**Background**

A builder of wafer sorters needs an interface circuit board, with the panel that carries its ports, for the wall of the controller cabinet. Cables from the robot, aligner, cassette stations and sensors plug in from outside. The controller's own wiring plugs in behind. The unit is exchanged whole when a port fails.

**Goals**

- Outside ports to IEC 60807-3: 17 nine-way, two high-density 15-way, two 15-way and two 25-way. Also one RJ45 port and a pair of 4 mm sockets.
- Inside, take the existing wiring: ribbon sockets to IEC 60603-13 (ten 10-way, two 16-way, one 26-way), KK 254 housings (four 4-way, six 2-way) and one 6-way JST VH supply plug.
- Four of the nine-way ports serve a computer elsewhere in the cabinet. The unit must bring its own connection to that computer's 10-way headers.
- The 26-way socket, 15 mm high, stays locked in transit and comes off without a pull on its ribbon.
- The fixings are reached from outside the cabinet.

**Constraints**

- 200 a year, at a unit cost under 250 euros.
- Free wall area 240 x 150 mm. The builder cuts the opening and M3 threads to our drawing. The unit must fit one way round only.
- No port stands proud of the wall's outer face.
- Cable hoods measure 34 x 17 mm (9-way and high-density 15-way) and 55 x 17 mm (25-way). All are plugged in at once.
- Mass up to 0.8 kg, so that one hand holds it while the other starts the screws.
- No lasting damage from 100 N on any outside D-sub port, or 80 N on the 26-way connector inside.
- Supply 24 V DC, 3 A in all.
- Cleanroom air, wiped with isopropanol. Surfaces shed nothing, and every cable screen is earthed to the cabinet.
- The maker is a small sheet-metal and electronics shop. It makes no press tools or moulds at this volume, and one fitter assembles each unit with hand tools.

## Design

## What 26 ports ask of one wall

The hoods set the grid. A 17 mm hood on a 20 mm pitch leaves 3 mm between neighbours. All 23 D-subs in one line would need 460 mm, and the wall offers 240, so the ports go in rows.

Two load cases matter. A hand pushes a plug home with 100 N, inwards. A fitter presses the 26-way ribbon socket on with 80 N, outwards. Neither should end in solder joints.

## Main choices

| Question | Taken | Alternative | Why it loses |
|---|---|---|---|
| Face | Tray sunk into the wall | Flat plate | The 4 mm sockets reach 15.2 mm forward of their seat and would stand 14 mm proud of a 1.2 mm plate |
| Rows | Two upright rows of ten places, and four ports lying down above | All in two rows of twelve | Two more columns make 218 + 40 = 258 mm, over the 240 |
| Board support | The D-subs carry it | Separate pillars and screws | More parts and labour, and a second set of fixings that must agree with the ports |
| Four computer ports | Ribbons of their own | A larger board | It grows by about 17 mm (19%), and each line gains another plug joint |
| Sheet | Bare stainless 304 | Anodised aluminium; zinc-plated steel | Anodising insulates the shells unless masked; plating can wear under wiping |

## Fitting the hoods together

The lower row has its 9-way ports at y = 0 and the upper row lies at 57.5 mm. The lower screwlocks of a row stay in one line, so the 25-way ports sit 11 mm higher. Their 55 mm hoods end at y = 38.5 and the upper hoods begin at 40.5. The strip between the 9-way hoods takes the two 4 mm sockets.

The four computer ports lie on their sides at y = 84.2, so each takes 17 mm of height instead of 34. Their hoods clear the row below by 1.2 mm and the tray wall by 1.5 mm. This is the tightest place in the layout. The row below can shift 0.33 mm in its screw holes, and a port lying down can tilt in its own until a hood end moves 0.33 x 17 / 12.5 = 0.45 mm. Gaps of 0.2 and 0.5 mm would save 2 mm of tray, but the hoods would collide, and at the wall only 0.05 mm would be left for errors in folding. As it is, 1.2 − 0.78 leaves 0.4 mm between the hoods, and 1.5 − 0.45 leaves 1.05 mm at the wall.

## A tray that hides the ports and earths them

The tray is 218 x 115 mm and 20 mm deep, with two outward lips of 10 mm. The lips lie on the outside of the wall, so the screws are reached from there. The opening we ask for is 220 x 118 mm. The foremost ports, the 4 mm sockets, end 20 − 1.2 − 15.2 = 3.6 mm behind the wall's face.

The lip holes are 166 mm apart on one side and 154 on the other. Turned round, each hole misses its thread by 6 mm, while a 4 mm hole gives an M3 screw only 0.5 mm of play.

The sheet is 1.2 mm thick. The D-subs seat from behind, so their 5.9 mm noses stand 4.7 mm out of it. The panel has about 34,900 mm² of metal: 34,900 x 1.2 x 0.0079 = 330 g. At 2 mm it would weigh 220 g more and take the unit to 0.90 kg, over the limit.

The screens of D-sub cables reach the cabinet through shells, screwlocks, bare panel and lip screws. The RJ45 jack is plastic and earths no screen. A shielded jack must take its place, its shield soldered to board copper that leads to the soldered boardlock of a D-sub beside it; its cut-out and board holes have to be worked out.

## Carrying the board on its own connectors

Nineteen D-subs give 38 posts, each holding the board 6 mm from the flange. Their 3.1 mm boardlocks fit 3.2 mm holes, so the drilled board sets the port positions. The panel's screwlock holes are 3.5 mm for a 2.84 mm thread, which leaves 0.33 mm all round for all the screwlocks to enter.

An inward push is taken by two screwlocks, whose hexagons bear on the panel. Each carries 50 N over a thread root of about 3.3 mm², or 15 MPa. The stud has 5 − 1.2 = 3.8 mm of thread in the D-sub. The 80 N push on the 26-way header goes through the posts in compression to the panel.

The board is 194 x 90 x 1.6 mm, with four layers: signals outside, 0 V and 24 V inside. Most ribbon headers stand midway between two port columns, clear of the ports' solder joints. So does one 2-way header, at x = 50: over the 15-way plug, its holes would cost that port contacts 5 and 6.

## Holding and releasing the 26-way ribbon

A bought header with two levers does both jobs. The hooks close 15.2 mm above the header's floor, which suits the 15 mm socket. Spreading a lever by 35 degrees raises its foot by 4.7 sin 35° + 2 (1 − cos 35°) = 3.1 mm, which lifts the socket. The pivots are 0.04 mm larger than their eyes, so friction keeps the levers where they are put.

## Four leads that travel as one roll

Each computer port has solder cups, a 10-core ribbon with nine cores used, and a 10-way socket. A sleeve on each cup also grips the core's insulation, so the core bends clear of the solder. The ribbons cross the board as one stack, rolled and tied for shipping.

## Pieces and how they are made

At 200 a year, only the panel and the board are made for this product.

| Piece | Material | Process | What it asks of the shape |
|---|---|---|---|
| Panel | Stainless steel 304 | Laser-cut blank, brushed edges, six bends, passivated | One thickness, 1.2 mm inside radius, open corners |
| Board | FR4 | Four-layer board, drilled and routed | Three hole sizes: 1.0, 1.8 and 3.2 mm |
| 23 D-subs | Steel, nickel-plated | Bought | D-shaped cut-outs at the standard fixing centres |
| 46 screwlocks, 4-40 | Brass, nickel-plated | Bought, with locking patch | Room for a nut driver |
| RJ45 jack; two 4 mm sockets with M10 x 0.75 nuts | PBT; nylon and brass | Bought | 0.5 mm round the jack; 10.5 mm holes for the necks |
| Ribbon headers and sockets | PBT; header contacts brass | Bought | 2.54 mm pitch |
| Wire headers | Nylon, brass contacts | Bought | Standard footprints |
| Sleeves, labels, ties | Polyolefin, PVC, PA66 | Bought | None |

The corners stay open. Nothing has to be sealed, and welding and grinding four corners would add labour to every unit.

## Order of assembly

1. Fit and solder the headers, then the ports from the other side. A joint that another part will cover is soldered first.
2. Lower the board with its ports into the panel.
3. Make each lead on the bench: press the socket on, thread the sleeves, solder the cores, then shrink the sleeves. Set its port into the panel.
4. Tighten the screwlocks from the middle outwards, then the two socket nuts.
5. Label, roll and tie the ribbons.

## Check against the brief

| Target | Verdict |
|---|---|
| Ports and inside connectors | Met in type and count: outside 23 D-subs, one RJ45 and two 4 mm sockets; inside 13 ribbon, ten KK 254 and one VH header |
| Own connection to the computer | Four leads fitted; their reach is to be tested in the cabinet |
| 26-way lock and release | To be tested; 0.2 mm under the hooks, 3.1 mm lift |
| Fixings from outside | Met: four M3 screws |
| 240 x 150 mm | Met: 218 x 135 mm |
| One way round | Met: 6 mm mismatch |
| No port proud | Met: 3.6 mm behind the face |
| All hoods at once | Met: 1.2 mm at nominal positions, less 0.78 mm of screw play, leaves 0.4 mm. To be tested with all hoods plugged in |
| 0.8 kg | Met: 0.68 kg |
| 100 N and 80 N | To be tested |
| 24 V, 3 A | Supply contacts are rated 10 A; heating of the board is to be tested |
| Cleanroom and earthing | Bare passivated steel, metal to metal at the D-subs; resistance to be tested. So is shedding from the plated and plastic parts when wiped with isopropanol. Missed at the RJ45 port, whose plastic jack earths no screen |
| 250 euros | Not costed. Served by one folded blank, open corners, bought connectors and no separate board fixings |
| 200 a year, no press tools or moulds | Met: panel laser-cut and folded, board drilled and routed, the rest bought. One fitter needs only hand tools: soldering iron, hand press, heat gun, wire stripper, cutters and nut drivers |

The 100 N case needs the test most. A plain 1.2 mm plate held at the walls of the 115 mm tray would sink 0.0165 x 100 x 115² / 31,650 = 0.69 mm at its middle. The cut-outs leave only 9.8 mm of every 20 along a row, while the connectors and board stiffen it again. Sag alone doesn't show whether damage lasts: the stress in the strips between the cut-outs, and the pull on the neighbouring ports' soldered boardlocks, must be worked out before release.

One hazard stays open. The panel has no anchor for the ribbons. Until the stack is tied to the sorter's frame, a pull reaches the solder cups. The panel must gain a tie point for the stack.

Trade-offs I accept:
- Taking the board off means undoing 38 screwlocks and two nuts.
- One peg of the RJ45 jack lies partly under a header and is cut flush, so a single snap peg and the solder hold the jack.

The model that follows still has the plastic jack and lacks the tie point. It fails a need of the brief, so it may not go into production as drawn.

design.py (build123d, millimetres) builds the pieces and their assembly, and ends with product, the parts list, where each made piece names the folder of its shop programs. Its other words: bodies: what moves as one, the first standing still; joins: how the copies of a body hold; joints: a tree, each at 0 in the pose drawn; holds_by: the pair that keeps a setting, or hand, or load; flexible: thin and springy; stops: copies that meet at the end of a range; order: each copy with the way it comes from, and how far; show: about six seconds of the product at work; stands: false if it is held, hung or bolted down; mounted: what a wall, door or bench holds; part_of: the larger machine; in_place: wound, tied or threaded where it sits; yearly: how many are made in a year; spec: the ratings, loads, sizes and flows of such a product; harnesses: wires and cables with their ends, holds and runs, cut to length.

FILE: design.py
"""Wafer sorter interface panel: a recessed tray, a passive board carried by its D-subs, and four ribbon leads."""
from math import cos, radians, sin, tan

from build123d import *


# Port grid: x = 0 is a column of ports, y = 0 the middle of the lower 9-way ports
COLUMN, UPPER_ROW = 20, 57.5

# Panel: the ports lie in its recess, and its lips are screwed to the cabinet
SHEET, BEND_R, CORNER = 1.2, 1.2, 3
PANEL_L, PANEL_W, PANEL_H, PANEL_MID = 218, 115, 20, (7, 37.9)
LIP_W, LIP_HOLE, LIP_HOLE_Y = 10, 4, 63.5  # M3 screws, with play for the bends; they earth the bare panel to the cabinet
LIP_HOLE_PITCH = {1: 166, -1: 154}  # unequal, so that it fits one way only
CUTOUT_PLAY, LOCK_HOLE = 0.5, 3.5  # play for all the board's screwlocks to enter at once

# Board
BOARD_L, BOARD_W, BOARD_T, BOARD_MID = 194, 90, 1.6, (9, 28.3)
PIN_HOLE, POST_HOLE, PEG_HOLE = 1, 1.8, 3.2
VOLTS = 24

# D-subs, IEC 60807-3. Contacts in each row: fixing centres, flange length, socket width, pitch, row spacing
DE9, HD15, DA15, DB25 = (5, 4), (5, 5, 5), (8, 7), (13, 12)
DSUB = {DE9: (24.99, 30.81, 16.33, 2.77, 2.84), HD15: (24.99, 30.81, 16.33, 2.29, 1.98),
        DA15: (33.32, 39.14, 24.66, 2.77, 2.84), DB25: (47.04, 53.04, 38.38, 2.77, 2.84)}
PLUG, SOCKET = 1, -1  # the side, in x, on which the row of contact 1 lies
HOOD = (34, 17)  # the largest hood of a 9-way cable
FLANGE_W, FLANGE_T, STANDOFF_H, STANDOFF_D = 12.55, 0.8, 6, 5
NOSE_W, NOSE_H, NOSE_R, SHELL_GAP, SHELL_T = 7.9, 5.9, 2.4, 0.25, 0.4
REAR_GROW, REAR_SHELL_H = 1.4, 4  # the tails of the headers end 0.6 above a board D-sub's back
REAR_CAN, REAR_H, CUP_H = (10.5, 18.5), 4.5, 1
TAIL_D, TAIL_L, CUP_D, SLEEVE_L, SLEEVE_T = 0.6, 3, 1.6, 6, 0.3
LOCK_THREAD, LOCK_PITCH, LOCK_AF, LOCK_H, LOCK_STUD = 2.84, 0.635, 4.75, 5, 5  # 4-40 UNC

# Network jack and banana sockets
RJ_AT, RJ_PEGS, RJ_ROW, RJ_BARB = (-79.6, 57), 11.43, 6.35, 0.3
RJ_BODY, RJ_SHIFT, RJ_MOUTH = (15.8, 16.5, 16), 2.5, (11.9, 6.9)  # IEC 60603-7
BANANA_AT, BANANA_POSTS, BANANA_SHIFT = [(c * COLUMN, 27.2) for c in (-2, -1)], 10.5, 1.6  # two poles of one service circuit
BANANA_BORE, BANANA_DEPTH, BANANA_H, BANANA_BASE = 4, 20, 22, 14  # for 4 mm plugs
NECK_D, NECK_PITCH, NECK_HOLE, NUT_AF, NUT_T = 10, 0.75, 10.5, 12, 2  # M10 x 0.75

# Ribbon headers, IEC 60603-13
PITCH, PIN, CAVITY_W, CAVITY_END, KEY_W = 2.54, 0.64, 6.4, 3.85, 4.5
BOX_W, BOX_H, BOX_FLOOR = 8.9, 9, 2.4
LATCH_AT, LATCH_L, LATCH_H, LATCH_FLOOR, EAR_H = (-72, 10), 51, 10.5, 3.5, 13.5
PIVOT_Y, PIVOT_Z, PIVOT_D, LEVER_W, LEVER_FOOT, SWING = 21.7, 5.5, 2, 4.4, 3.3, 35
PIVOT_TIGHT = 0.04  # the pivots are larger than their eyes, so the levers stay where they are put
AJAR = 14

# Wire headers: ways, pitch, pin, length, front of the base and back of the wall from the pins, wall length and height
SENSOR = (4, PITCH, PIN, 10.2, 3.6, 2.9, 10.2, 8.5)
SWITCH = (2, PITCH, PIN, 5, 3.6, 3.1, 5, 11)
POWER = (6, 3.96, 1.14, 23.7, 4.8, 3, 21.3, 9.4)
WALL_FACE = 2  # from the pins, for Molex KK 254 and JST VH housings alike
KK_RAMP, VH_CATCH = (1.46, 6.7), (3.7, 7)  # crest from the pins, and its height
BASE_H, POST_H, POWER_ROW = 3.2, 10.7, 33

# Heights
BOARD_Z = PANEL_H + FLANGE_T + STANDOFF_H
TOP = BOARD_Z + BOARD_T
SLEEVE_Z = PANEL_H + FLANGE_T + REAR_H - CUP_H

# Ribbon leads. They cross the board as one stack, rolled up for shipping; once fitted, it is tied to the sorter's frame
RIBBON_W, RIBBON_T, CORE, LAYER, FOLD = 12.7, 0.95, 1.27, 1.5, 1.15  # LAYER: from one labelled ribbon to the next; FOLD: in a crease
LOOP, CREASE_L, CURL_STEP = 7, 9.8, 3.6
CORE_IN_SLEEVE = 1.6
LEAD_PITCH, LEAD_Y = 48, UPPER_ROW + sum(HOOD) / 2 + 1.2
LEADS = [(1, 1, 0), (0, 2, 3), (3, 5, 4), (2, 6, 6)]  # from below: plug, level before and after the crease
CORE_ORDER = (1, -1, -1, -1)  # the way, in x, from each ribbon's red edge across it
ARMS = [(77, -1, 3, 44), (77, -1, 3, 88), (75, 1, 6, 60.5)]  # y of the crease, side, skew, length
STACK_END, STACK_STEP = 83.5, (38, 32)
ROLL_X, ROLL_Z, ROLL_LEAN = 20.2, 9, 15
ROLL_START, ROLL_END, ROLL_H, ROLL_R, ROLL_STAGGER = -13.5, 45.5, 31, 12, 3.5  # the inner turns lie evenly
ROLL = Pos(ROLL_X, 0, TOP + ROLL_Z) * Rot(Y=ROLL_LEAN)
SOCKET_L, SOCKET_W, SOCKET_CAP, SOCKET_H = 17.2, 6, 1.8, 7.5
SOCKET_AT = [(1.5 + 8 * k, 3.5 * LAYER + (k + 1) * (SOCKET_CAP + LAYER / 2)) for k in range(4)]
LABEL_L, LONG_LABEL_L, FILM = 25.4, 33, 0.1
SMALL_TIE, LARGE_TIE = (2.5, 1, (5, 4.7, 3.6)), (4.8, 1.3, (8, 7.9, 5.6))  # strap width, thickness, head


def port(column, rows, gender, row=0):
    """The lower screwlocks of a row of ports lie in one line."""
    return rows, gender, Pos(column * COLUMN, row + (DSUB[rows][0] - DSUB[DE9][0]) / 2)


PORTS = [*[port(c, DE9, PLUG, UPPER_ROW) for c in range(-3, 2)], *[port(c, DE9, SOCKET, UPPER_ROW) for c in (2, 3)],
         *[port(c, HD15, SOCKET, UPPER_ROW) for c in (4, 5)], port(-4, DB25, SOCKET),
         *[port(c, DE9, PLUG) for c in range(-3, 3)],
         port(3, DA15, SOCKET), port(4, DA15, PLUG), port(5, DB25, PLUG)]
BOX_HEADERS = [(10, Pos(-68, UPPER_ROW)), *[(10, Pos((c - 0.5) * COLUMN, UPPER_ROW)) for c in (-2, -1, 0, 1, 3)],
               *[(16, Pos((c - 0.5) * COLUMN, UPPER_ROW)) for c in (4, 5)],
               *[(10, Pos((c - 0.5) * COLUMN, 0)) for c in (-2, -1, 0, 1)]]
WIRE_HEADERS = [(POWER, Pos(3.5 * COLUMN, POWER_ROW) * Rot(Z=90)),
                *[(SENSOR, Pos(c * COLUMN, y)) for c in (3.5, 4.5) for y in (-10.2, 2.5)],
                *[(SWITCH, Pos(3.5 * COLUMN + x, POWER_ROW) * Rot(Z=90)) for x in (-21.3, -15.5, 15.5, 21.3)],
                (SWITCH, Pos(-1.5 * COLUMN, 21.3)), (SWITCH, Pos(2.5 * COLUMN, 0))]
LEAD_PORTS = [(DE9, PLUG, Pos(PANEL_MID[0] + (k - 1.5) * LEAD_PITCH, LEAD_Y) * Rot(Z=-90)) for k in range(4)]
OPENINGS = PORTS + LEAD_PORTS


def fixings(rows):
    return [(0, side * DSUB[rows][0] / 2) for side in (-1, 1)]


def dsub_pins(rows, gender):
    """Contact places in number order, as for all the connectors below."""
    pitch, spacing = DSUB[rows][3:]
    shifts = (0.25, 0.25 - pitch / 2, 0.25) if rows == HD15 else (0, 0)
    return [(gender * spacing * ((len(rows) - 1) / 2 - r), (k - (n - 1) / 2) * pitch + shifts[r])
            for r, n in enumerate(rows) for k in range(n)]


def ribbon_order(rows):
    """The contacts of a two-row D-sub as the cores of a ribbon meet them: 1, 6, 2, 7 ..."""
    return [k // 2 + 1 + k % 2 * rows[0] for k in range(sum(rows))]


def idc_pins(ways):
    return [(side * PITCH / 2, (k - (ways / 2 - 1) / 2) * PITCH) for k in range(ways // 2) for side in (1, -1)]


def wire_pins(kind):
    return [(0, (k - (kind[0] - 1) / 2) * kind[1]) for k in range(kind[0])]


def placed(place, points):
    return [tuple((place * Pos(*p)).position)[:2] for p in points]


RJ_PINS = [((3.5 - k) * PITCH / 2, RJ_ROW + k % 2 * PITCH) for k in range(8)]
RJ_PEG_AT = [(side * RJ_PEGS / 2, 0) for side in (-1, 1)]
BANANA_PINS = [(0, 0), *[(side * BANANA_POSTS / 2, BANANA_SHIFT) for side in (-1, 1)]]  # the contact, and two posts against turning
# Hole patterns in the board: place, pins, their drill, fixing lugs, whether these are soldered
FOOTPRINTS = [*[(at, dsub_pins(rows, gender), PIN_HOLE, fixings(rows), True) for rows, gender, at in PORTS],
              (Pos(*RJ_AT), RJ_PINS, PIN_HOLE, RJ_PEG_AT, False),
              *[(Pos(*at), BANANA_PINS, POST_HOLE, [], False) for at in BANANA_AT],
              *[(at, idc_pins(ways), PIN_HOLE, [], False) for ways, at in BOX_HEADERS + [(26, Pos(*LATCH_AT))]],
              *[(at, wire_pins(kind), POST_HOLE if kind == POWER else PIN_HOLE, [], False) for kind, at in WIRE_HEADERS]]
LOCKS = [p for rows, _, at in OPENINGS for p in placed(at, fixings(rows))]


def d_shape(rows, gender, grow=0):
    """The socket's nose, with its ends at 10 degrees, grown all round."""
    with BuildSketch() as shape:
        Trapezoid(DSUB[rows][2] + 2 * NOSE_R * (tan(radians(50)) - 1), NOSE_W, 80, rotation=90 * gender)
        fillet(shape.vertices(), NOSE_R)
        if grow:
            offset(amount=grow)
    return shape.sketch


def dsub_cutout(rows, gender):  # rear mounting
    with BuildSketch() as cutout:
        add(d_shape(rows, gender, SHELL_GAP + SHELL_T + CUTOUT_PLAY))
        with Locations(*fixings(rows)):
            Circle(LOCK_HOLE / 2)
    return cutout.sketch


def jack_cutout():
    with BuildSketch() as cutout, Locations((0, RJ_SHIFT)):
        RectangleRounded(RJ_BODY[0] + 2 * CUTOUT_PLAY, RJ_BODY[1] + 2 * CUTOUT_PLAY, CUTOUT_PLAY)
    return cutout.sketch


def lip_holes(y=LIP_HOLE_Y):
    return [(PANEL_MID[0] + end * pitch / 2, PANEL_MID[1] + side * y) for side, pitch in LIP_HOLE_PITCH.items() for end in (-side, side)]


def channel(width, lip=0):
    """Section of the tray: floor, two walls turned away from the board and, if given, their outward lips."""
    x, low, high = (width - SHEET) / 2, SHEET / 2, PANEL_H - SHEET / 2
    half = [(x, high), (x, low), (width / 2 + lip, low)] if lip else [(x, high), (x, 0)]
    with BuildSketch() as section:
        with BuildLine():
            FilletPolyline(*[(-u, v) for u, v in half[::-1]], *half, radius=BEND_R + SHEET / 2)
        trace(line_width=SHEET)
    return section.sketch


def make_panel():
    with BuildPart() as panel:
        with BuildSketch(Plane(PANEL_MID, (0, 1, 0), (1, 0, 0))):  # long walls and lips
            add(channel(PANEL_W, LIP_W))
        extrude(amount=PANEL_L / 2 - CORNER, both=True)
        with BuildSketch(Plane(PANEL_MID, (1, 0, 0), (0, -1, 0))):  # end walls
            add(channel(PANEL_L))
        extrude(amount=PANEL_W / 2 - CORNER, both=True)
        with BuildSketch():
            add([at * dsub_cutout(rows, gender) for rows, gender, at in OPENINGS])
            add(Pos(*RJ_AT) * jack_cutout())
            with Locations(*BANANA_AT):
                Circle(NECK_HOLE / 2)
            with Locations(*lip_holes()):
                Circle(LIP_HOLE / 2)
        extrude(amount=PANEL_H, mode=Mode.SUBTRACT)
    return panel.part


def make_board():
    with BuildPart() as board:
        with BuildSketch():
            with Locations(BOARD_MID):
                Rectangle(BOARD_L, BOARD_W)
            for size in (PIN_HOLE, POST_HOLE):
                with Locations(*[p for at, pins, drill, *_ in FOOTPRINTS if drill == size for p in placed(at, pins)]):
                    Circle(size / 2, mode=Mode.SUBTRACT)
            with Locations(*[p for at, _, _, lugs, _ in FOOTPRINTS for p in placed(at, lugs)]):
                Circle(PEG_HOLE / 2, mode=Mode.SUBTRACT)
        extrude(amount=BOARD_T)
    return board.part


UP, DOWN = (Align.CENTER, Align.CENTER, Align.MIN), (Align.CENTER, Align.CENTER, Align.MAX)


def make_dsub(rows, gender, on_board=True):
    """z = 0 is the flange's face on the panel; the mating side, IEC 60807-3, points down."""
    back = FLANGE_T + (STANDOFF_H if on_board else REAR_H)
    pins = dsub_pins(rows, gender)
    with BuildPart() as dsub:
        with BuildSketch():
            RectangleRounded(FLANGE_W, DSUB[rows][1], 1)
        extrude(amount=FLANGE_T)
        if on_board:
            extrude(d_shape(rows, gender, REAR_GROW), FLANGE_T + REAR_SHELL_H)
        else:
            Box(*REAR_CAN, back, align=UP)
            with Locations((0, 0, back)):  # the insulator lies below the can's rim
                Box(*[size - 2 * SHELL_T for size in REAR_CAN], CUP_H, align=DOWN, mode=Mode.SUBTRACT)
        if gender == PLUG:
            extrude(d_shape(rows, gender, SHELL_GAP + SHELL_T) - d_shape(rows, gender, SHELL_GAP), -NOSE_H)
        else:
            extrude(d_shape(rows, gender), -NOSE_H)
        with Locations(*pins):
            Cylinder(0.38 if rows == HD15 else 0.5, NOSE_H - (gender == PLUG), align=DOWN, mode=Mode.ADD if gender == PLUG else Mode.SUBTRACT)
            Cylinder(*((TAIL_D / 2, back + TAIL_L) if on_board else (CUP_D / 2, back + CUP_H)), align=UP)  # tails or solder cups
        with Locations(*fixings(rows)):
            Cylinder(STANDOFF_D / 2, back, align=UP)
            Cylinder(LOCK_THREAD / 2, FLANGE_T + REAR_H, align=UP, mode=Mode.SUBTRACT)
            if on_board:  # split boardlocks, without their barbs and the solder that fills them
                with Locations((0, 0, back)):
                    Cylinder(PEG_HOLE / 2 - 0.05, BOARD_T + 1, align=UP)
                    fillet(dsub.edges(Select.LAST).group_by(Axis.Z)[-1], 0.9)
                    Box(0.5, PEG_HOLE, TAIL_L, align=UP, mode=Mode.SUBTRACT)
    return dsub.part


def make_screwlock():
    with BuildPart() as lock:
        with BuildSketch():
            RegularPolygon(LOCK_AF / 2, 6, major_radius=False)
        extrude(amount=-LOCK_H)
        Cylinder(LOCK_THREAD / 2, LOCK_STUD, align=UP)
        with Locations((0, 0, -1)):
            Cylinder(LOCK_THREAD / 2, LOCK_H, align=DOWN, mode=Mode.SUBTRACT)
    return lock.part


def make_modular_jack():
    with BuildPart() as jack:
        with Locations((0, RJ_SHIFT)):
            Box(*RJ_BODY, align=DOWN)
        with BuildSketch(Plane((0, RJ_SHIFT + 1.5, -RJ_BODY[2]))):  # mouth and latch way
            Rectangle(*RJ_MOUTH)
            Rectangle(6.2, 5.2, align=(Align.CENTER, Align.MAX))
            Rectangle(4.1, 7.5, align=(Align.CENTER, Align.MAX))
        extrude(amount=RJ_BODY[2] - 2, mode=Mode.SUBTRACT)
        with Locations(*RJ_PEG_AT):
            Cylinder(PEG_HOLE / 2 - 0.05, BOARD_T, align=UP)
        with Locations((*RJ_PEG_AT[0], BOARD_T)):  # snap head; the other peg lies under a header and is cut flush
            Cone(PEG_HOLE / 2 + RJ_BARB, PEG_HOLE / 2 - RJ_BARB, TAIL_L - BOARD_T, align=UP)
        with Locations(*RJ_PEG_AT):
            Box(2 * PEG_HOLE, 2 * RJ_BARB + 0.1, TAIL_L, align=UP, mode=Mode.SUBTRACT)
        with Locations(*RJ_PINS):
            Cylinder(TAIL_D / 2, TAIL_L, align=UP)
    return jack.part


def make_banana_socket():
    """z = 0 lies on the board; the shoulder is level with the D-sub flanges, and the nut draws it against the panel."""
    with BuildPart() as socket:
        Cylinder(BANANA_BASE / 2, BOARD_Z - PANEL_H, align=DOWN)
        Cylinder(NECK_D / 2, BANANA_H, align=DOWN)
        with Locations((0, 0, -BANANA_H)):
            Cylinder(BANANA_BORE / 2, BANANA_DEPTH, align=UP, mode=Mode.SUBTRACT)
        chamfer(socket.edges().group_by(Axis.Z)[0], 0.5)
        with Locations(*BANANA_PINS):
            Cylinder(POST_HOLE / 2 - 0.15, TAIL_L, align=UP)
    return socket.part


def make_socket_nut():
    r, lead_in, rise = NECK_D / 2, 0.2 * NECK_PITCH, 0.052 * NUT_AF  # the corners are turned off at 30 degrees
    with BuildPart() as nut:
        with BuildSketch(Plane.XZ):
            Polygon((r + lead_in, 0), (0.58 * NUT_AF, 0), (0.58 * NUT_AF, NUT_T - rise), (0.49 * NUT_AF, NUT_T),
                    (r + lead_in, NUT_T), (r, NUT_T - lead_in), (r, lead_in), align=None)
        revolve(axis=Axis.Z)
        with BuildSketch():
            RegularPolygon(NUT_AF / 2, 6, major_radius=False)
        extrude(amount=NUT_T, mode=Mode.INTERSECT)
    return nut.part


def make_pins(places, size, height, tail=TAIL_L):
    """The contacts of one header: separate posts, which its housing keeps apart."""
    with BuildPart() as pins:
        with Locations(*[(x, y, -tail) for x, y in places]):
            Box(size, size, tail + height, align=UP)
        chamfer(pins.edges().group_by(Axis.Z)[-1], size / 4)
    return pins.part


def cavity_length(ways):
    return (ways / 2 - 1) * PITCH + 2 * CAVITY_END


def make_box_header(ways):
    inside = cavity_length(ways)
    length = inside + BOX_W - CAVITY_W
    with BuildPart() as header:
        Box(BOX_W, length, BOX_H, align=UP)
        with Locations((0, 0, BOX_FLOOR)):
            Box(CAVITY_W, inside, BOX_H, align=UP, mode=Mode.SUBTRACT)
        chamfer(header.faces().sort_by(Axis.Z)[-1].inner_wires()[0].edges(), 0.5)
        with Locations((BOX_W / 2, 0, BOX_FLOOR)):  # key slot
            Box(3, KEY_W, BOX_H, align=UP, mode=Mode.SUBTRACT)
        with GridLocations(0, length, 1, 2):  # windows under the end walls
            Box(3.4, 5, BOX_FLOOR + 2, align=UP, mode=Mode.SUBTRACT)
        with Locations((-BOX_W / 2, 0)), GridLocations(0, length / 2 - 2.5, 1, 3):  # ribs
            Cylinder(0.45, BOX_H - 1.5, align=UP)
        add(make_pins(idc_pins(ways), PIN, BOX_H), mode=Mode.SUBTRACT)
    return header.part


def make_latch_header():
    inside = cavity_length(26)
    with BuildPart() as header:
        Box(BOX_W, LATCH_L, EAR_H, align=UP)
        chamfer(header.edges().filter_by(Axis.X).group_by(Axis.Z)[-1], 2.5)
        with Locations((0, 0, LATCH_H)):  # the side walls are lower than the ears
            Box(BOX_W, inside, EAR_H, align=UP, mode=Mode.SUBTRACT)
        with GridLocations(BOX_W, 0, 2, 1):  # washing gaps
            Box(4.5, inside - 5.5, LATCH_FLOOR - 0.7, align=UP, mode=Mode.SUBTRACT)
        with Locations((0, 0, LATCH_FLOOR)):
            Box(CAVITY_W, inside, EAR_H, align=UP, mode=Mode.SUBTRACT)
        with Locations((CAVITY_W / 2, 0, LATCH_FLOOR)):  # key slot and coding grooves
            Box(3, KEY_W, EAR_H, align=UP, mode=Mode.SUBTRACT)
            with GridLocations(0, 10 * PITCH, 1, 2):
                Box(1.2, 2, EAR_H, align=UP, mode=Mode.SUBTRACT)
        with Locations((-BOX_W / 2, 0)), GridLocations(0, 7 * PITCH, 1, 2):  # seams in the back wall
            Box(0.3, 0.3, LATCH_H, align=UP, mode=Mode.SUBTRACT)
        with GridLocations(0, 2 * PIVOT_Y, 1, 2):
            with Locations((0, 0, PIVOT_Z - LEVER_FOOT)):  # the floor of this slot stops the lever both ways
                Box(LEVER_W + 0.2, 12, EAR_H, align=UP, mode=Mode.SUBTRACT)
            with Locations((BOX_W / 2, 0)):  # gaps between the feet
                Box(3, 4.5, 1.5, align=UP, mode=Mode.SUBTRACT)
            with Locations((0, 0, PIVOT_Z)):
                Cylinder(PIVOT_D / 2, BOX_W, rotation=(0, 90, 0), mode=Mode.SUBTRACT)
            with Locations((0, 0, PIVOT_Z + 3.2)), GridLocations(BOX_W, 0, 2, 1):  # dimples in the ears
                Cylinder(1.2, 2, rotation=(0, 90, 0), mode=Mode.SUBTRACT)
        add(make_pins(idc_pins(26), PIN, LATCH_H), mode=Mode.SUBTRACT)
    return header.part


def make_lever():
    """Shut, about its pivot; +y is outward. The foot lies under the socket, the hook over its back."""
    heel = placed(Rot(Z=SWING), [(0.5, -LEVER_FOOT), (2.3, -LEVER_FOOT)])
    with BuildPart() as lever:
        with BuildSketch(Plane.YZ):
            Polygon((-4.7, -LEVER_FOOT), (-1, -LEVER_FOOT), *heel, (2.6, 2), (1.2, 8), (1.4, 12), (3, 16), (3, 17),
                    (-2.4, 17), (-4, 14.2), (-4, 13.2), (-2.6, 13.2), (-2.6, -2), (-4.7, -2), align=None)
            with Locations((0.6, 17)), GridLocations(1.2, 0, 3, 1):  # thumb grip
                Circle(0.3, mode=Mode.SUBTRACT)
        extrude(amount=LEVER_W / 2, both=True)
        Cylinder((PIVOT_D + PIVOT_TIGHT) / 2, BOX_W - 1, rotation=(0, 90, 0))
    return lever.part


def make_wire_header(kind):
    ways, pitch, pin, length, front, back, wall_l, wall_h = kind
    x, z = VH_CATCH if kind == POWER else KK_RAMP
    if kind == POWER:  # the housing's latch hooks under a catch behind the wall
        lock = [(back, z), (x, z), (WALL_FACE + 0.6, wall_h), (WALL_FACE, wall_h)]
    else:  # the housing's rib rides over a ramp
        lock = [(back, wall_h), (WALL_FACE + 0.1, wall_h), (x, z), (WALL_FACE, z - 1)]
    with BuildPart() as header:
        with Locations(((front - WALL_FACE) / 2, 0)):
            Box(front + WALL_FACE, length, BASE_H, align=UP)
        with BuildSketch(Plane((0, 0, 0), (-1, 0, 0), (0, 1, 0))):
            Polygon((WALL_FACE, 0), (back, 0), *lock, align=None)
        extrude(amount=wall_l / 2, both=True)
        if kind != POWER:  # break-off grooves between the ways, in the base and across the ramp
            with GridLocations(0, pitch, 1, ways - 1), Locations((front / 2, 0, 0), (front / 2 - WALL_FACE - 0.5, 0, z)):
                Box(front, 0.4, wall_h, align=UP, mode=Mode.SUBTRACT)
        add(make_pins(wire_pins(kind), pin, POST_H), mode=Mode.SUBTRACT)
    return header.part


def make_ribbon_socket():
    """The ribbon passes through the origin along y; the mating face, IEC 60603-13, looks up, with contact 1 at +x."""
    with BuildPart() as socket:
        with Locations((0, 0, -SOCKET_CAP)):
            Box(SOCKET_L, SOCKET_W, SOCKET_CAP + SOCKET_H, align=UP)
            with GridLocations(SOCKET_L, 0, 2, 1):  # channels of the cap's latches
                Box(1.2, 3, SOCKET_H - 1, align=UP, mode=Mode.SUBTRACT)
        with Locations((0, -SOCKET_W / 2, SOCKET_H)):  # key
            Box(KEY_W - 0.8, 1.4, 5, align=DOWN)
        with Locations((0, 0, SOCKET_H)), GridLocations(PITCH, PITCH, 5, 2):
            Box(1, 1, BOX_H - BOX_FLOOR, align=DOWN, mode=Mode.SUBTRACT)
    return socket.part


def make_sleeve():
    """Shrunk down on a solder cup and on the insulation of its core, so that the core bends clear of the solder."""
    bore = [(CUP_D / 2, 0), (CUP_D / 2, 2 * CUP_H), (RIBBON_T / 2, 2 * CUP_H + 0.5), (RIBBON_T / 2, SLEEVE_L)]
    with BuildPart() as sleeve:
        with BuildSketch(Plane.XZ):
            Polygon(*[(r + SLEEVE_T, z) for r, z in bore], *bore[::-1], align=None)
        revolve(axis=Axis.Z)
    return sleeve.part


def make_label(length):
    with BuildPart() as label:
        with BuildSketch(Plane.XZ):
            RectangleRounded(RIBBON_W + 2 * FILM, CORE + 2 * FILM, 2 * FILM)
            RectangleRounded(RIBBON_W, CORE, FILM, mode=Mode.SUBTRACT)
        extrude(amount=length / 2, both=True)
    return label.part


def make_tie(size, bundle, head_z=0):
    """Drawn tight round the corners of a bundle that runs along y; the head is at -x, the tail cut flush."""
    strap_w, strap_t, (head_l, head_w, head_h) = size
    head_x = min(bundle)[0] - (strap_t + head_h) / 2
    with BuildPart() as tie:
        with Locations((head_x, 0, head_z)):
            Box(head_h, head_w, head_l)
        fillet(tie.edges(), 0.7 * strap_t)
        with Locations((head_x - head_h / 2, 0, head_z + strap_t / 2)):  # pawl window
            Box(head_h, strap_w + 0.6, strap_t, mode=Mode.SUBTRACT)
        with BuildSketch(Plane.XZ):
            Polygon(*bundle, align=None)
            offset(amount=strap_t)
            Polygon(*bundle, align=None, mode=Mode.SUBTRACT)
        extrude(amount=strap_w / 2, both=True)
    return tie.part


def make_flat_tie(spread, label=False):
    """Round ribbons whose outer two lie spread apart; the top one may wear a label."""
    x, low, high = RIBBON_W / 2 + FILM, -(spread + RIBBON_T) / 2, (spread + (CORE + 2 * FILM if label else RIBBON_T)) / 2
    return make_tie(SMALL_TIE, [(x, low), (x, high), (-x, high), (-x, low)])


def make_roll_tie():
    x, z = RIBBON_W / 2 + FILM, (ROLL_H + RIBBON_T) / 2
    low, high = (SOCKET_AT[2][1] + dz - ROLL_H / 2 for dz in (-SOCKET_CAP, SOCKET_H))  # the socket that lies under the strap
    half = [(x, -z), (SOCKET_L / 2, low), (SOCKET_L / 2, high), (x, z)]
    return make_tie(LARGE_TIE, half + [(-u, v) for u, v in half[::-1]], low)


def arm(lead, level):
    """The level stretch of a ribbon between its crease and its plug; +y leads away from the crease."""
    y, side, skew, _ = ARMS[lead]
    return ROLL * Pos(Y=y) * Rot(Z=side * (skew - 90)) * Pos(Y=CREASE_L) * Rot(X=side * ROLL_LEAN) * Pos(Z=level * FOLD)


SOCKETS = [ROLL * Pos(0, *at) * Rot(Z=180 * (across > 0)) for at, across in zip(SOCKET_AT, CORE_ORDER)]  # contact 1 at the red edge
LABELS = [arm(1, 2) * Pos(Y=58), arm(2, 5) * Pos(Y=35.5), *[ROLL * Pos(0, 14, ROLL_H - k * LAYER) for k in (1, 2, 3)],
          ROLL * Pos(Y=48)]  # the last, on the lowest ribbon
SLEEVES = [at * Pos(*cup, SLEEVE_Z) for _, _, at in LEAD_PORTS for cup in dsub_pins(DE9, PLUG)]
LONG_LABEL = ROLL * Pos(0, 55.5, 6 * FOLD)
ROW_TIES = [arm(0, 1.5) * Pos(Y=y) * Rot(Z=180) for y in (30.5, 1.4)]
CREASE_TIE = ROLL * Pos(0, 64.5, 3 * FOLD)
STACK_TIES = [ROLL * at * Pos(Z=1.5 * RIBBON_T) for at in (Pos(Y=29), Pos(0, ROLL_START, ROLL_H / 2) * Rot(X=-90))]
LABEL_TIE = ROLL * Pos(0, 9.5, ROLL_H - 1.5 * LAYER) * Rot(X=180)
ROLL_TIE = ROLL * Pos(0, 19.5, ROLL_H / 2)


def xyz(place, *at):
    return [round(v, 3) for v in (place * Pos(*at)).position]


def way(place, *along):
    return [round(v, 4) for v in (place * Pos(*along)).position - place.position]


def curl(y, z, radius, start, sweep):
    """The points at which a ribbon is bent to go round an arc of the roll; the angle counts from below."""
    count = int(radians(sweep) * radius / CURL_STEP)
    reach = radius / cos(radians(sweep / count / 2))
    angles = [radians(start + (k + 0.5) * sweep / count) for k in range(count)]
    return [xyz(ROLL, 0, y - reach * sin(a), z - reach * cos(a)) for a in angles]


def harness(k):
    """Lead k of the stack, from below: split cores in the plug's solder cups, a loop, a crease, the roll, the socket."""
    (plug, before, after), z, across = LEADS[k], k * RIBBON_T, CORE_ORDER[k]
    cups = Pos(Z=SLEEVE_Z + SLEEVE_L - CORE_IN_SLEEVE) * LEAD_PORTS[plug][2]
    if k < len(ARMS):
        level, (y, side, _, reach) = arm(k, before), ARMS[k]
        split = level * Pos(0, reach - LOOP, -LOOP) * Rot(Z=180)
        run = [xyz(level, 0, reach, -LOOP), xyz(level, 0, reach),
               xyz(level, 0, side * before * FOLD * tan(radians(ROLL_LEAN / 2))), xyz(ROLL, 0, y, before * FOLD)]
    else:
        split, run = ROLL * Pos(0, STACK_END, before * FOLD - LOOP) * Rot(X=-90), [xyz(ROLL, 0, STACK_END, before * FOLD)]
    shift = (after - before) * FOLD  # a crease itself carries the rest of the ribbon one level up or down
    if k:
        run += [xyz(ROLL, 0, STACK_STEP[0], before * FOLD), xyz(ROLL, 0, STACK_STEP[1], z - shift)]
    top = ROLL_H - k * LAYER
    outer, inner = ROLL_R - z, (top - SOCKET_AT[k][1]) / 2
    run += [*curl(ROLL_START + ROLL_R, ROLL_R - shift, outer, 0, 90),
            *curl(ROLL_START + ROLL_R, top - outer - shift, outer, 90, 90),
            *curl(ROLL_END - k * ROLL_STAGGER - inner, top - inner - shift, inner, 180, 180)]
    cores = [(f"COM{plug + 1}_{contact}", contact, str(n), "red" if n == 1 else "grey") for n, contact in enumerate(ribbon_order(DE9), 1)]
    socket = f"Ribbon socket-{k + 1}"
    return {"name": f"Lead {plug + 1}", "after": socket,
            "ends": {"plug": {"on": f"Lead plug-{plug + 1}", "by": "solder", "at": xyz(cups, 0, 0), "out": [0, 0, 1],
                              "pins": {str(n): xyz(cups, *at) for n, at in enumerate(dsub_pins(DE9, PLUG), 1)}},
                     "split": {"by": "strip", "at": xyz(split, 0, 0), "along": way(split, 0, -1), "row": way(split, across, 0)},
                     "socket": {"on": socket, "drawn": socket, "by": "IDC 10", "at": xyz(ROLL, 0, *SOCKET_AT[k]), "out": [0, 1, 0],
                                "row": way(ROLL, across, 0), "keyed": "label"}},
            "runs": [{"via": ["plug", "split"], "dressed": True}, {"via": ["split", *run, "socket"], "dressed": True}],
            # These wires are the ribbon's own cores, parted without a joint or sleeve; the tenth is cut short
            "wires": [[net, f"plug.{contact}", f"split.{n}", f"AWG28 {colour}", 0.02] for net, contact, n, colour in cores],
            "cables": [{"kind": "ribbon 10-way", "from": "split", "to": "socket", "cores": [[net, n, n, colour, 0.02] for net, _, n, colour in cores]}]}


def copies(places, piece):
    return [at * piece for at in places]


def ports(rows, gender):
    return copies([Pos(Z=PANEL_H) * at for *kind, at in PORTS if kind == [rows, gender]], make_dsub(rows, gender))


def headers(kind, piece):
    return [Pos(Z=TOP) * at * piece for k, at in BOX_HEADERS + WIRE_HEADERS if k == kind]


if __name__ == "__main__":
    screwlock, lever, lead_plug = make_screwlock(), make_lever(), make_dsub(DE9, PLUG, on_board=False)
    latch = Pos(*LATCH_AT, TOP)
    assembly = Compound(children=[
        Pos() * make_panel(),  # Panel-1
        Pos(Z=BOARD_Z) * make_board(),  # Board-1
        *ports(DE9, PLUG),  # DE9 plug
        *ports(DE9, SOCKET),  # DE9 socket
        *ports(HD15, SOCKET),  # HD15 socket
        *ports(DA15, PLUG),  # DA15 plug
        *ports(DA15, SOCKET),  # DA15 socket
        *ports(DB25, PLUG),  # DB25 plug
        *ports(DB25, SOCKET),  # DB25 socket
        *[Pos(Z=PANEL_H) * at * lead_plug for _, _, at in LEAD_PORTS],  # Lead plug
        *copies(SLEEVES, make_sleeve()),  # Cup sleeve
        *[Pos(*at, PANEL_H - SHEET) * screwlock for at in LOCKS],  # Screwlock
        Pos(*RJ_AT, BOARD_Z) * make_modular_jack(),  # Modular jack-1
        *copies([Pos(*at, BOARD_Z) for at in BANANA_AT], make_banana_socket()),  # Banana socket
        *copies([Pos(*at, PANEL_H - SHEET) * Rot(X=180) for at in BANANA_AT], make_socket_nut()),  # Socket nut
        *headers(10, make_box_header(10)),  # Box header 10
        *headers(10, make_pins(idc_pins(10), PIN, BOX_H - 0.5)),  # Box header 10 contacts
        *headers(16, make_box_header(16)),  # Box header 16
        *headers(16, make_pins(idc_pins(16), PIN, BOX_H - 0.5)),  # Box header 16 contacts
        latch * make_latch_header(),  # Latch header-1
        latch * make_pins(idc_pins(26), PIN, LATCH_H - 0.5),  # Latch header contacts-1
        latch * Pos(0, PIVOT_Y, PIVOT_Z) * Rot(X=-AJAR) * lever,  # Eject lever-1
        latch * Pos(0, -PIVOT_Y, PIVOT_Z) * Rot(Z=180) * lever,  # Eject lever-2
        *headers(POWER, make_wire_header(POWER)),  # Power header
        *headers(POWER, make_pins(wire_pins(POWER), POWER[2], POST_H)),  # Power header contacts
        *headers(SENSOR, make_wire_header(SENSOR)),  # Wire header 4
        *headers(SENSOR, make_pins(wire_pins(SENSOR), PIN, POST_H)),  # Wire header 4 contacts
        *headers(SWITCH, make_wire_header(SWITCH)),  # Wire header 2
        *headers(SWITCH, make_pins(wire_pins(SWITCH), PIN, POST_H)),  # Wire header 2 contacts
        *copies(SOCKETS, make_ribbon_socket()),  # Ribbon socket
        *copies(LABELS, make_label(LABEL_L)),  # Label
        LONG_LABEL * make_label(LONG_LABEL_L),  # Long label-1
        *copies(ROW_TIES, make_flat_tie(FOLD)),  # Row tie
        *copies(STACK_TIES, make_flat_tie(3 * RIBBON_T)),  # Stack tie
        LABEL_TIE * make_flat_tie(3 * LAYER, label=True),  # Label tie-1
        CREASE_TIE * make_flat_tie(6 * FOLD, label=True),  # Crease tie-1
        ROLL_TIE * make_roll_tie(),  # Roll tie-1
    ])

NAMES = {(DE9, PLUG): "DE9 plug", (DE9, SOCKET): "DE9 socket", (HD15, SOCKET): "HD15 socket", (DA15, PLUG): "DA15 plug",
         (DA15, SOCKET): "DA15 socket", (DB25, PLUG): "DB25 plug", (DB25, SOCKET): "DB25 socket"}
HEADER_NAMES = {10: "Box header 10", 16: "Box header 16", POWER: "Power header", SENSOR: "Wire header 4", SWITCH: "Wire header 2"}


def numbered(names):
    return [f"{name}-{names[:k + 1].count(name)}" for k, name in enumerate(names)]


OUTER = numbered([NAMES[rows, gender] for rows, gender, _ in PORTS] + ["Modular jack"] + ["Banana socket"] * len(BANANA_AT))
INNER = numbered([HEADER_NAMES[n] for n, _ in BOX_HEADERS] + ["Latch header"] + [HEADER_NAMES[k] for k, _ in WIRE_HEADERS])
CONTACTS = [name.replace("-", " contacts-") for name in INNER]
LEVERS = [("upper lever", "Eject lever-1", 1, [-AJAR, SWING - AJAR]), ("lower lever", "Eject lever-2", -1, [0, SWING])]
LATCH_UNIT = "latch and eject header 2x13, 2.54 mm, IEC 60603-13"


def thread(male, at, z0, z1, d=LOCK_THREAD, pitch=LOCK_PITCH):
    return {"male": male, "d": d, "pitch": pitch, "from": [*at, z0], "to": [*at, z1]}


def bought_dsub(name, rows):
    return {"bought": name, "material": "steel", "finish": "nickel", "inside": "black plastic", "grams": round(DSUB[rows][1] / 4),
            "threads": [thread(False, at, 0, FLANGE_T + REAR_H) for at in fixings(rows)]}


def bought_header(name, unit, material, colour, plating):
    return {name: {"bought": unit, "material": material, "finish": f"{colour} plastic"},
            f"{name} contacts": {"bought": unit, "material": "brass", "finish": plating}}


def lead_steps(k):
    """On the bench: socket pressed on, sleeves threaded on the cores, cores soldered, sleeves slid down and shrunk."""
    plug, ways = LEADS[k][0], sum(DE9)
    return [{"group": f"lead {plug + 1}", "steps": [
        {"put": [f"Lead plug-{plug + 1}"]},
        {"put": [f"Ribbon socket-{k + 1}"], "from": [0, 0, 1], "travel": 30},
        {"put": [f"Cup sleeve-{plug * ways + n + 1}" for n in range(ways)], "in_place": "threaded"}]},
        {"put": [f"@lead {plug + 1}"], "from": [0, 0, 1], "travel": 40}]


product = {
    "name": "Wafer sorter interface panel",
    "yearly": 200,
    "part_of": "wafer sorter",
    "stands": False,
    "mounted": ["Panel-1"],
    "pieces": {
        "Panel": {"folder": "panel", "material": "stainless steel 304", "finish": "stainless steel"},
        "Board": {"folder": "board", "material": "FR4", "finish": "green mask"},
        **{name: bought_dsub(f"D-sub {name}, vertical, with 6 mm 4-40 boardlocks", kind[0])
           for kind, name in NAMES.items()},
        "Lead plug": bought_dsub("D-sub DE9 plug, solder cups, with 4-40 clinch nuts", DE9),
        "Cup sleeve": {"bought": f"heat-shrink sleeve 2.4/0.8 x {SLEEVE_L}", "material": "polyolefin", "finish": "black plastic", "grams": 0.01, "flexible": True},
        "Screwlock": {"bought": "D-sub female screwlock 4-40 UNC x 5, with locking patch", "material": "brass", "finish": "nickel",
                      "threads": [thread(True, (0, 0), 0, LOCK_STUD), thread(False, (0, 0), -LOCK_H, -1)]},
        "Modular jack": {"bought": "RJ45 jack 8P8C, vertical", "material": "PBT", "finish": "black plastic"},  # its tails are bronze
        "Banana socket": {"bought": "4 mm board socket, vertical, insulated, bulkhead neck M10x0.75", "material": "nylon", "finish": "black plastic", "grams": 5,
                          "threads": [thread(True, (0, 0), -BANANA_H, PANEL_H - BOARD_Z, NECK_D, NECK_PITCH)]},  # its contact and posts are brass
        "Socket nut": {"bought": "thin panel nut M10x0.75, hexagon 12, 2 thick, brass", "material": "brass", "finish": "nickel",
                       "threads": [thread(False, (0, 0), 0, NUT_T, NECK_D, NECK_PITCH)]},
        **bought_header("Box header 10", "box header 2x5, 2.54 mm, IEC 60603-13", "PBT", "#e9e6d2", "gold"),
        **bought_header("Box header 16", "box header 2x8, 2.54 mm, IEC 60603-13", "PBT", "#eeeef2", "gold"),
        **bought_header("Latch header", LATCH_UNIT, "PBT", "#e9e6d2", "gold"),
        "Eject lever": {"bought": LATCH_UNIT, "material": "PBT", "finish": "#e9e6d2 plastic"},
        **bought_header("Power header", "locking header 1x6, 3.96 mm, JST B6P-VH, 10 A", "nylon", "#faf8ee", "tin"),
        **bought_header("Wire header 4", "friction-lock header 1x4, 2.54 mm, for KK 254 housings", "nylon", "#faf8ee", "tin"),
        **bought_header("Wire header 2", "friction-lock header 1x2, 2.54 mm, tall wall, for KK 254 housings", "nylon", "#faf8ee", "tin"),
        "Ribbon socket": {"bought": "IDC ribbon socket 2x5, IEC 60603-13", "material": "PBT", "finish": "#dcdcd4 plastic"},
        "Label": {"bought": "wrap-round cable label 25.4", "material": "PVC", "finish": "white plastic", "flexible": True},
        "Long label": {"bought": "wrap-round cable label 33", "material": "PVC", "finish": "white plastic", "flexible": True},
        "Roll tie": {"bought": "cable tie 4.8 x 200, nylon, 220 N", "material": "pa66", "finish": "black plastic", "grams": 1, "flexible": True},
        **{name: {"bought": "cable tie 2.5 x 100, nylon, 80 N", "material": "pa66", "finish": "natural white nylon", "grams": 0.3, "flexible": True} for name in ("Row tie", "Stack tie", "Label tie", "Crease tie")},
    },
    "harnesses": [harness(k) for k in range(4)],
    "bodies": {"frame": [], "upper lever": ["Eject lever-1"], "lower lever": ["Eject lever-2"]},
    "joins": [[name, "Board-1", "solder"] for name in OUTER + CONTACTS] + [["Modular jack-1", "Board-1", "snap"]]
    + [[f"Cup sleeve-{k + 1}", f"Lead plug-{k // sum(DE9) + 1}", "press"] for k in range(len(SLEEVES))],  # shrunk on by heat
    "joints": [{"name": name, "type": "hinge", "on": "frame", "moves": name, "axis": [-side, 0, 0], "range": span,
                "at": [LATCH_AT[0], LATCH_AT[1] + side * PIVOT_Y, TOP + PIVOT_Z], "holds_by": [copy, "Latch header-1"]}
               for name, copy, side, span in LEVERS],
    "stops": [{"joint": name, "at": at, "between": [copy, "Latch header-1"]} for name, copy, _, span in LEVERS for at in span],
    "order": [
        {"put": ["Panel-1"]},
        {"group": "card", "steps": [
            {"put": ["Board-1"]},
            {"put": INNER + CONTACTS + ["Eject lever-1", "Eject lever-2"], "from": [0, 0, 1], "travel": 15},
            {"put": OUTER, "from": [0, 0, -1], "travel": 15}]},
        {"put": ["@card"], "from": [0, 0, 1], "travel": 30},
        *[step for k in range(len(LEADS)) for step in lead_steps(k)],
        {"put": numbered(["Screwlock"] * len(LOCKS) + ["Socket nut"] * len(BANANA_AT)), "from": [0, 0, -1], "travel": 20},
        *[{"put": [label], "in_place": "wound"} for label in numbered(["Label"] * len(LABELS) + ["Long label"])],
        {"put": numbered(["Row tie"] * 2 + ["Stack tie"] * 2 + ["Label tie", "Crease tie", "Roll tie"]), "in_place": "tied"},
    ],
    "spec": {"size": [PANEL_L, PANEL_W + 2 * LIP_W, None], "grams": 680, "volts": VOLTS,
             "loads": [{"on": "Latch header-1", "newtons": 80, "way": [0, 0, -1]}, {"on": "DE9 plug-4", "newtons": 100, "way": [0, 0, 1]},
                       {"on": "DB25 plug-1", "newtons": 100, "way": [0, 0, 1]}],  # a hand that pushes a plug home
             "mates": [*[[f"{name}-1", f"D-sub {name}, IEC 60807-3"] for name in NAMES.values()],
                       *[[f"{name}-1", "ribbon socket, IEC 60603-13"] for name in ("Box header 10", "Latch header")],
                       ["Modular jack-1", "RJ45, IEC 60603-7"], ["Banana socket-1", "4 mm banana plug"], ["Power header-1", "JST VH 6"],
                       ["Wire header 4-1", "KK 254"], ["Panel-1", "cabinet opening, 4 x M3"]]},
    "show": [{"move": {name: span[end] for name, _, _, span in LEVERS}, "seconds": 1.5} for end in (1, 0, 1, 0)],
}
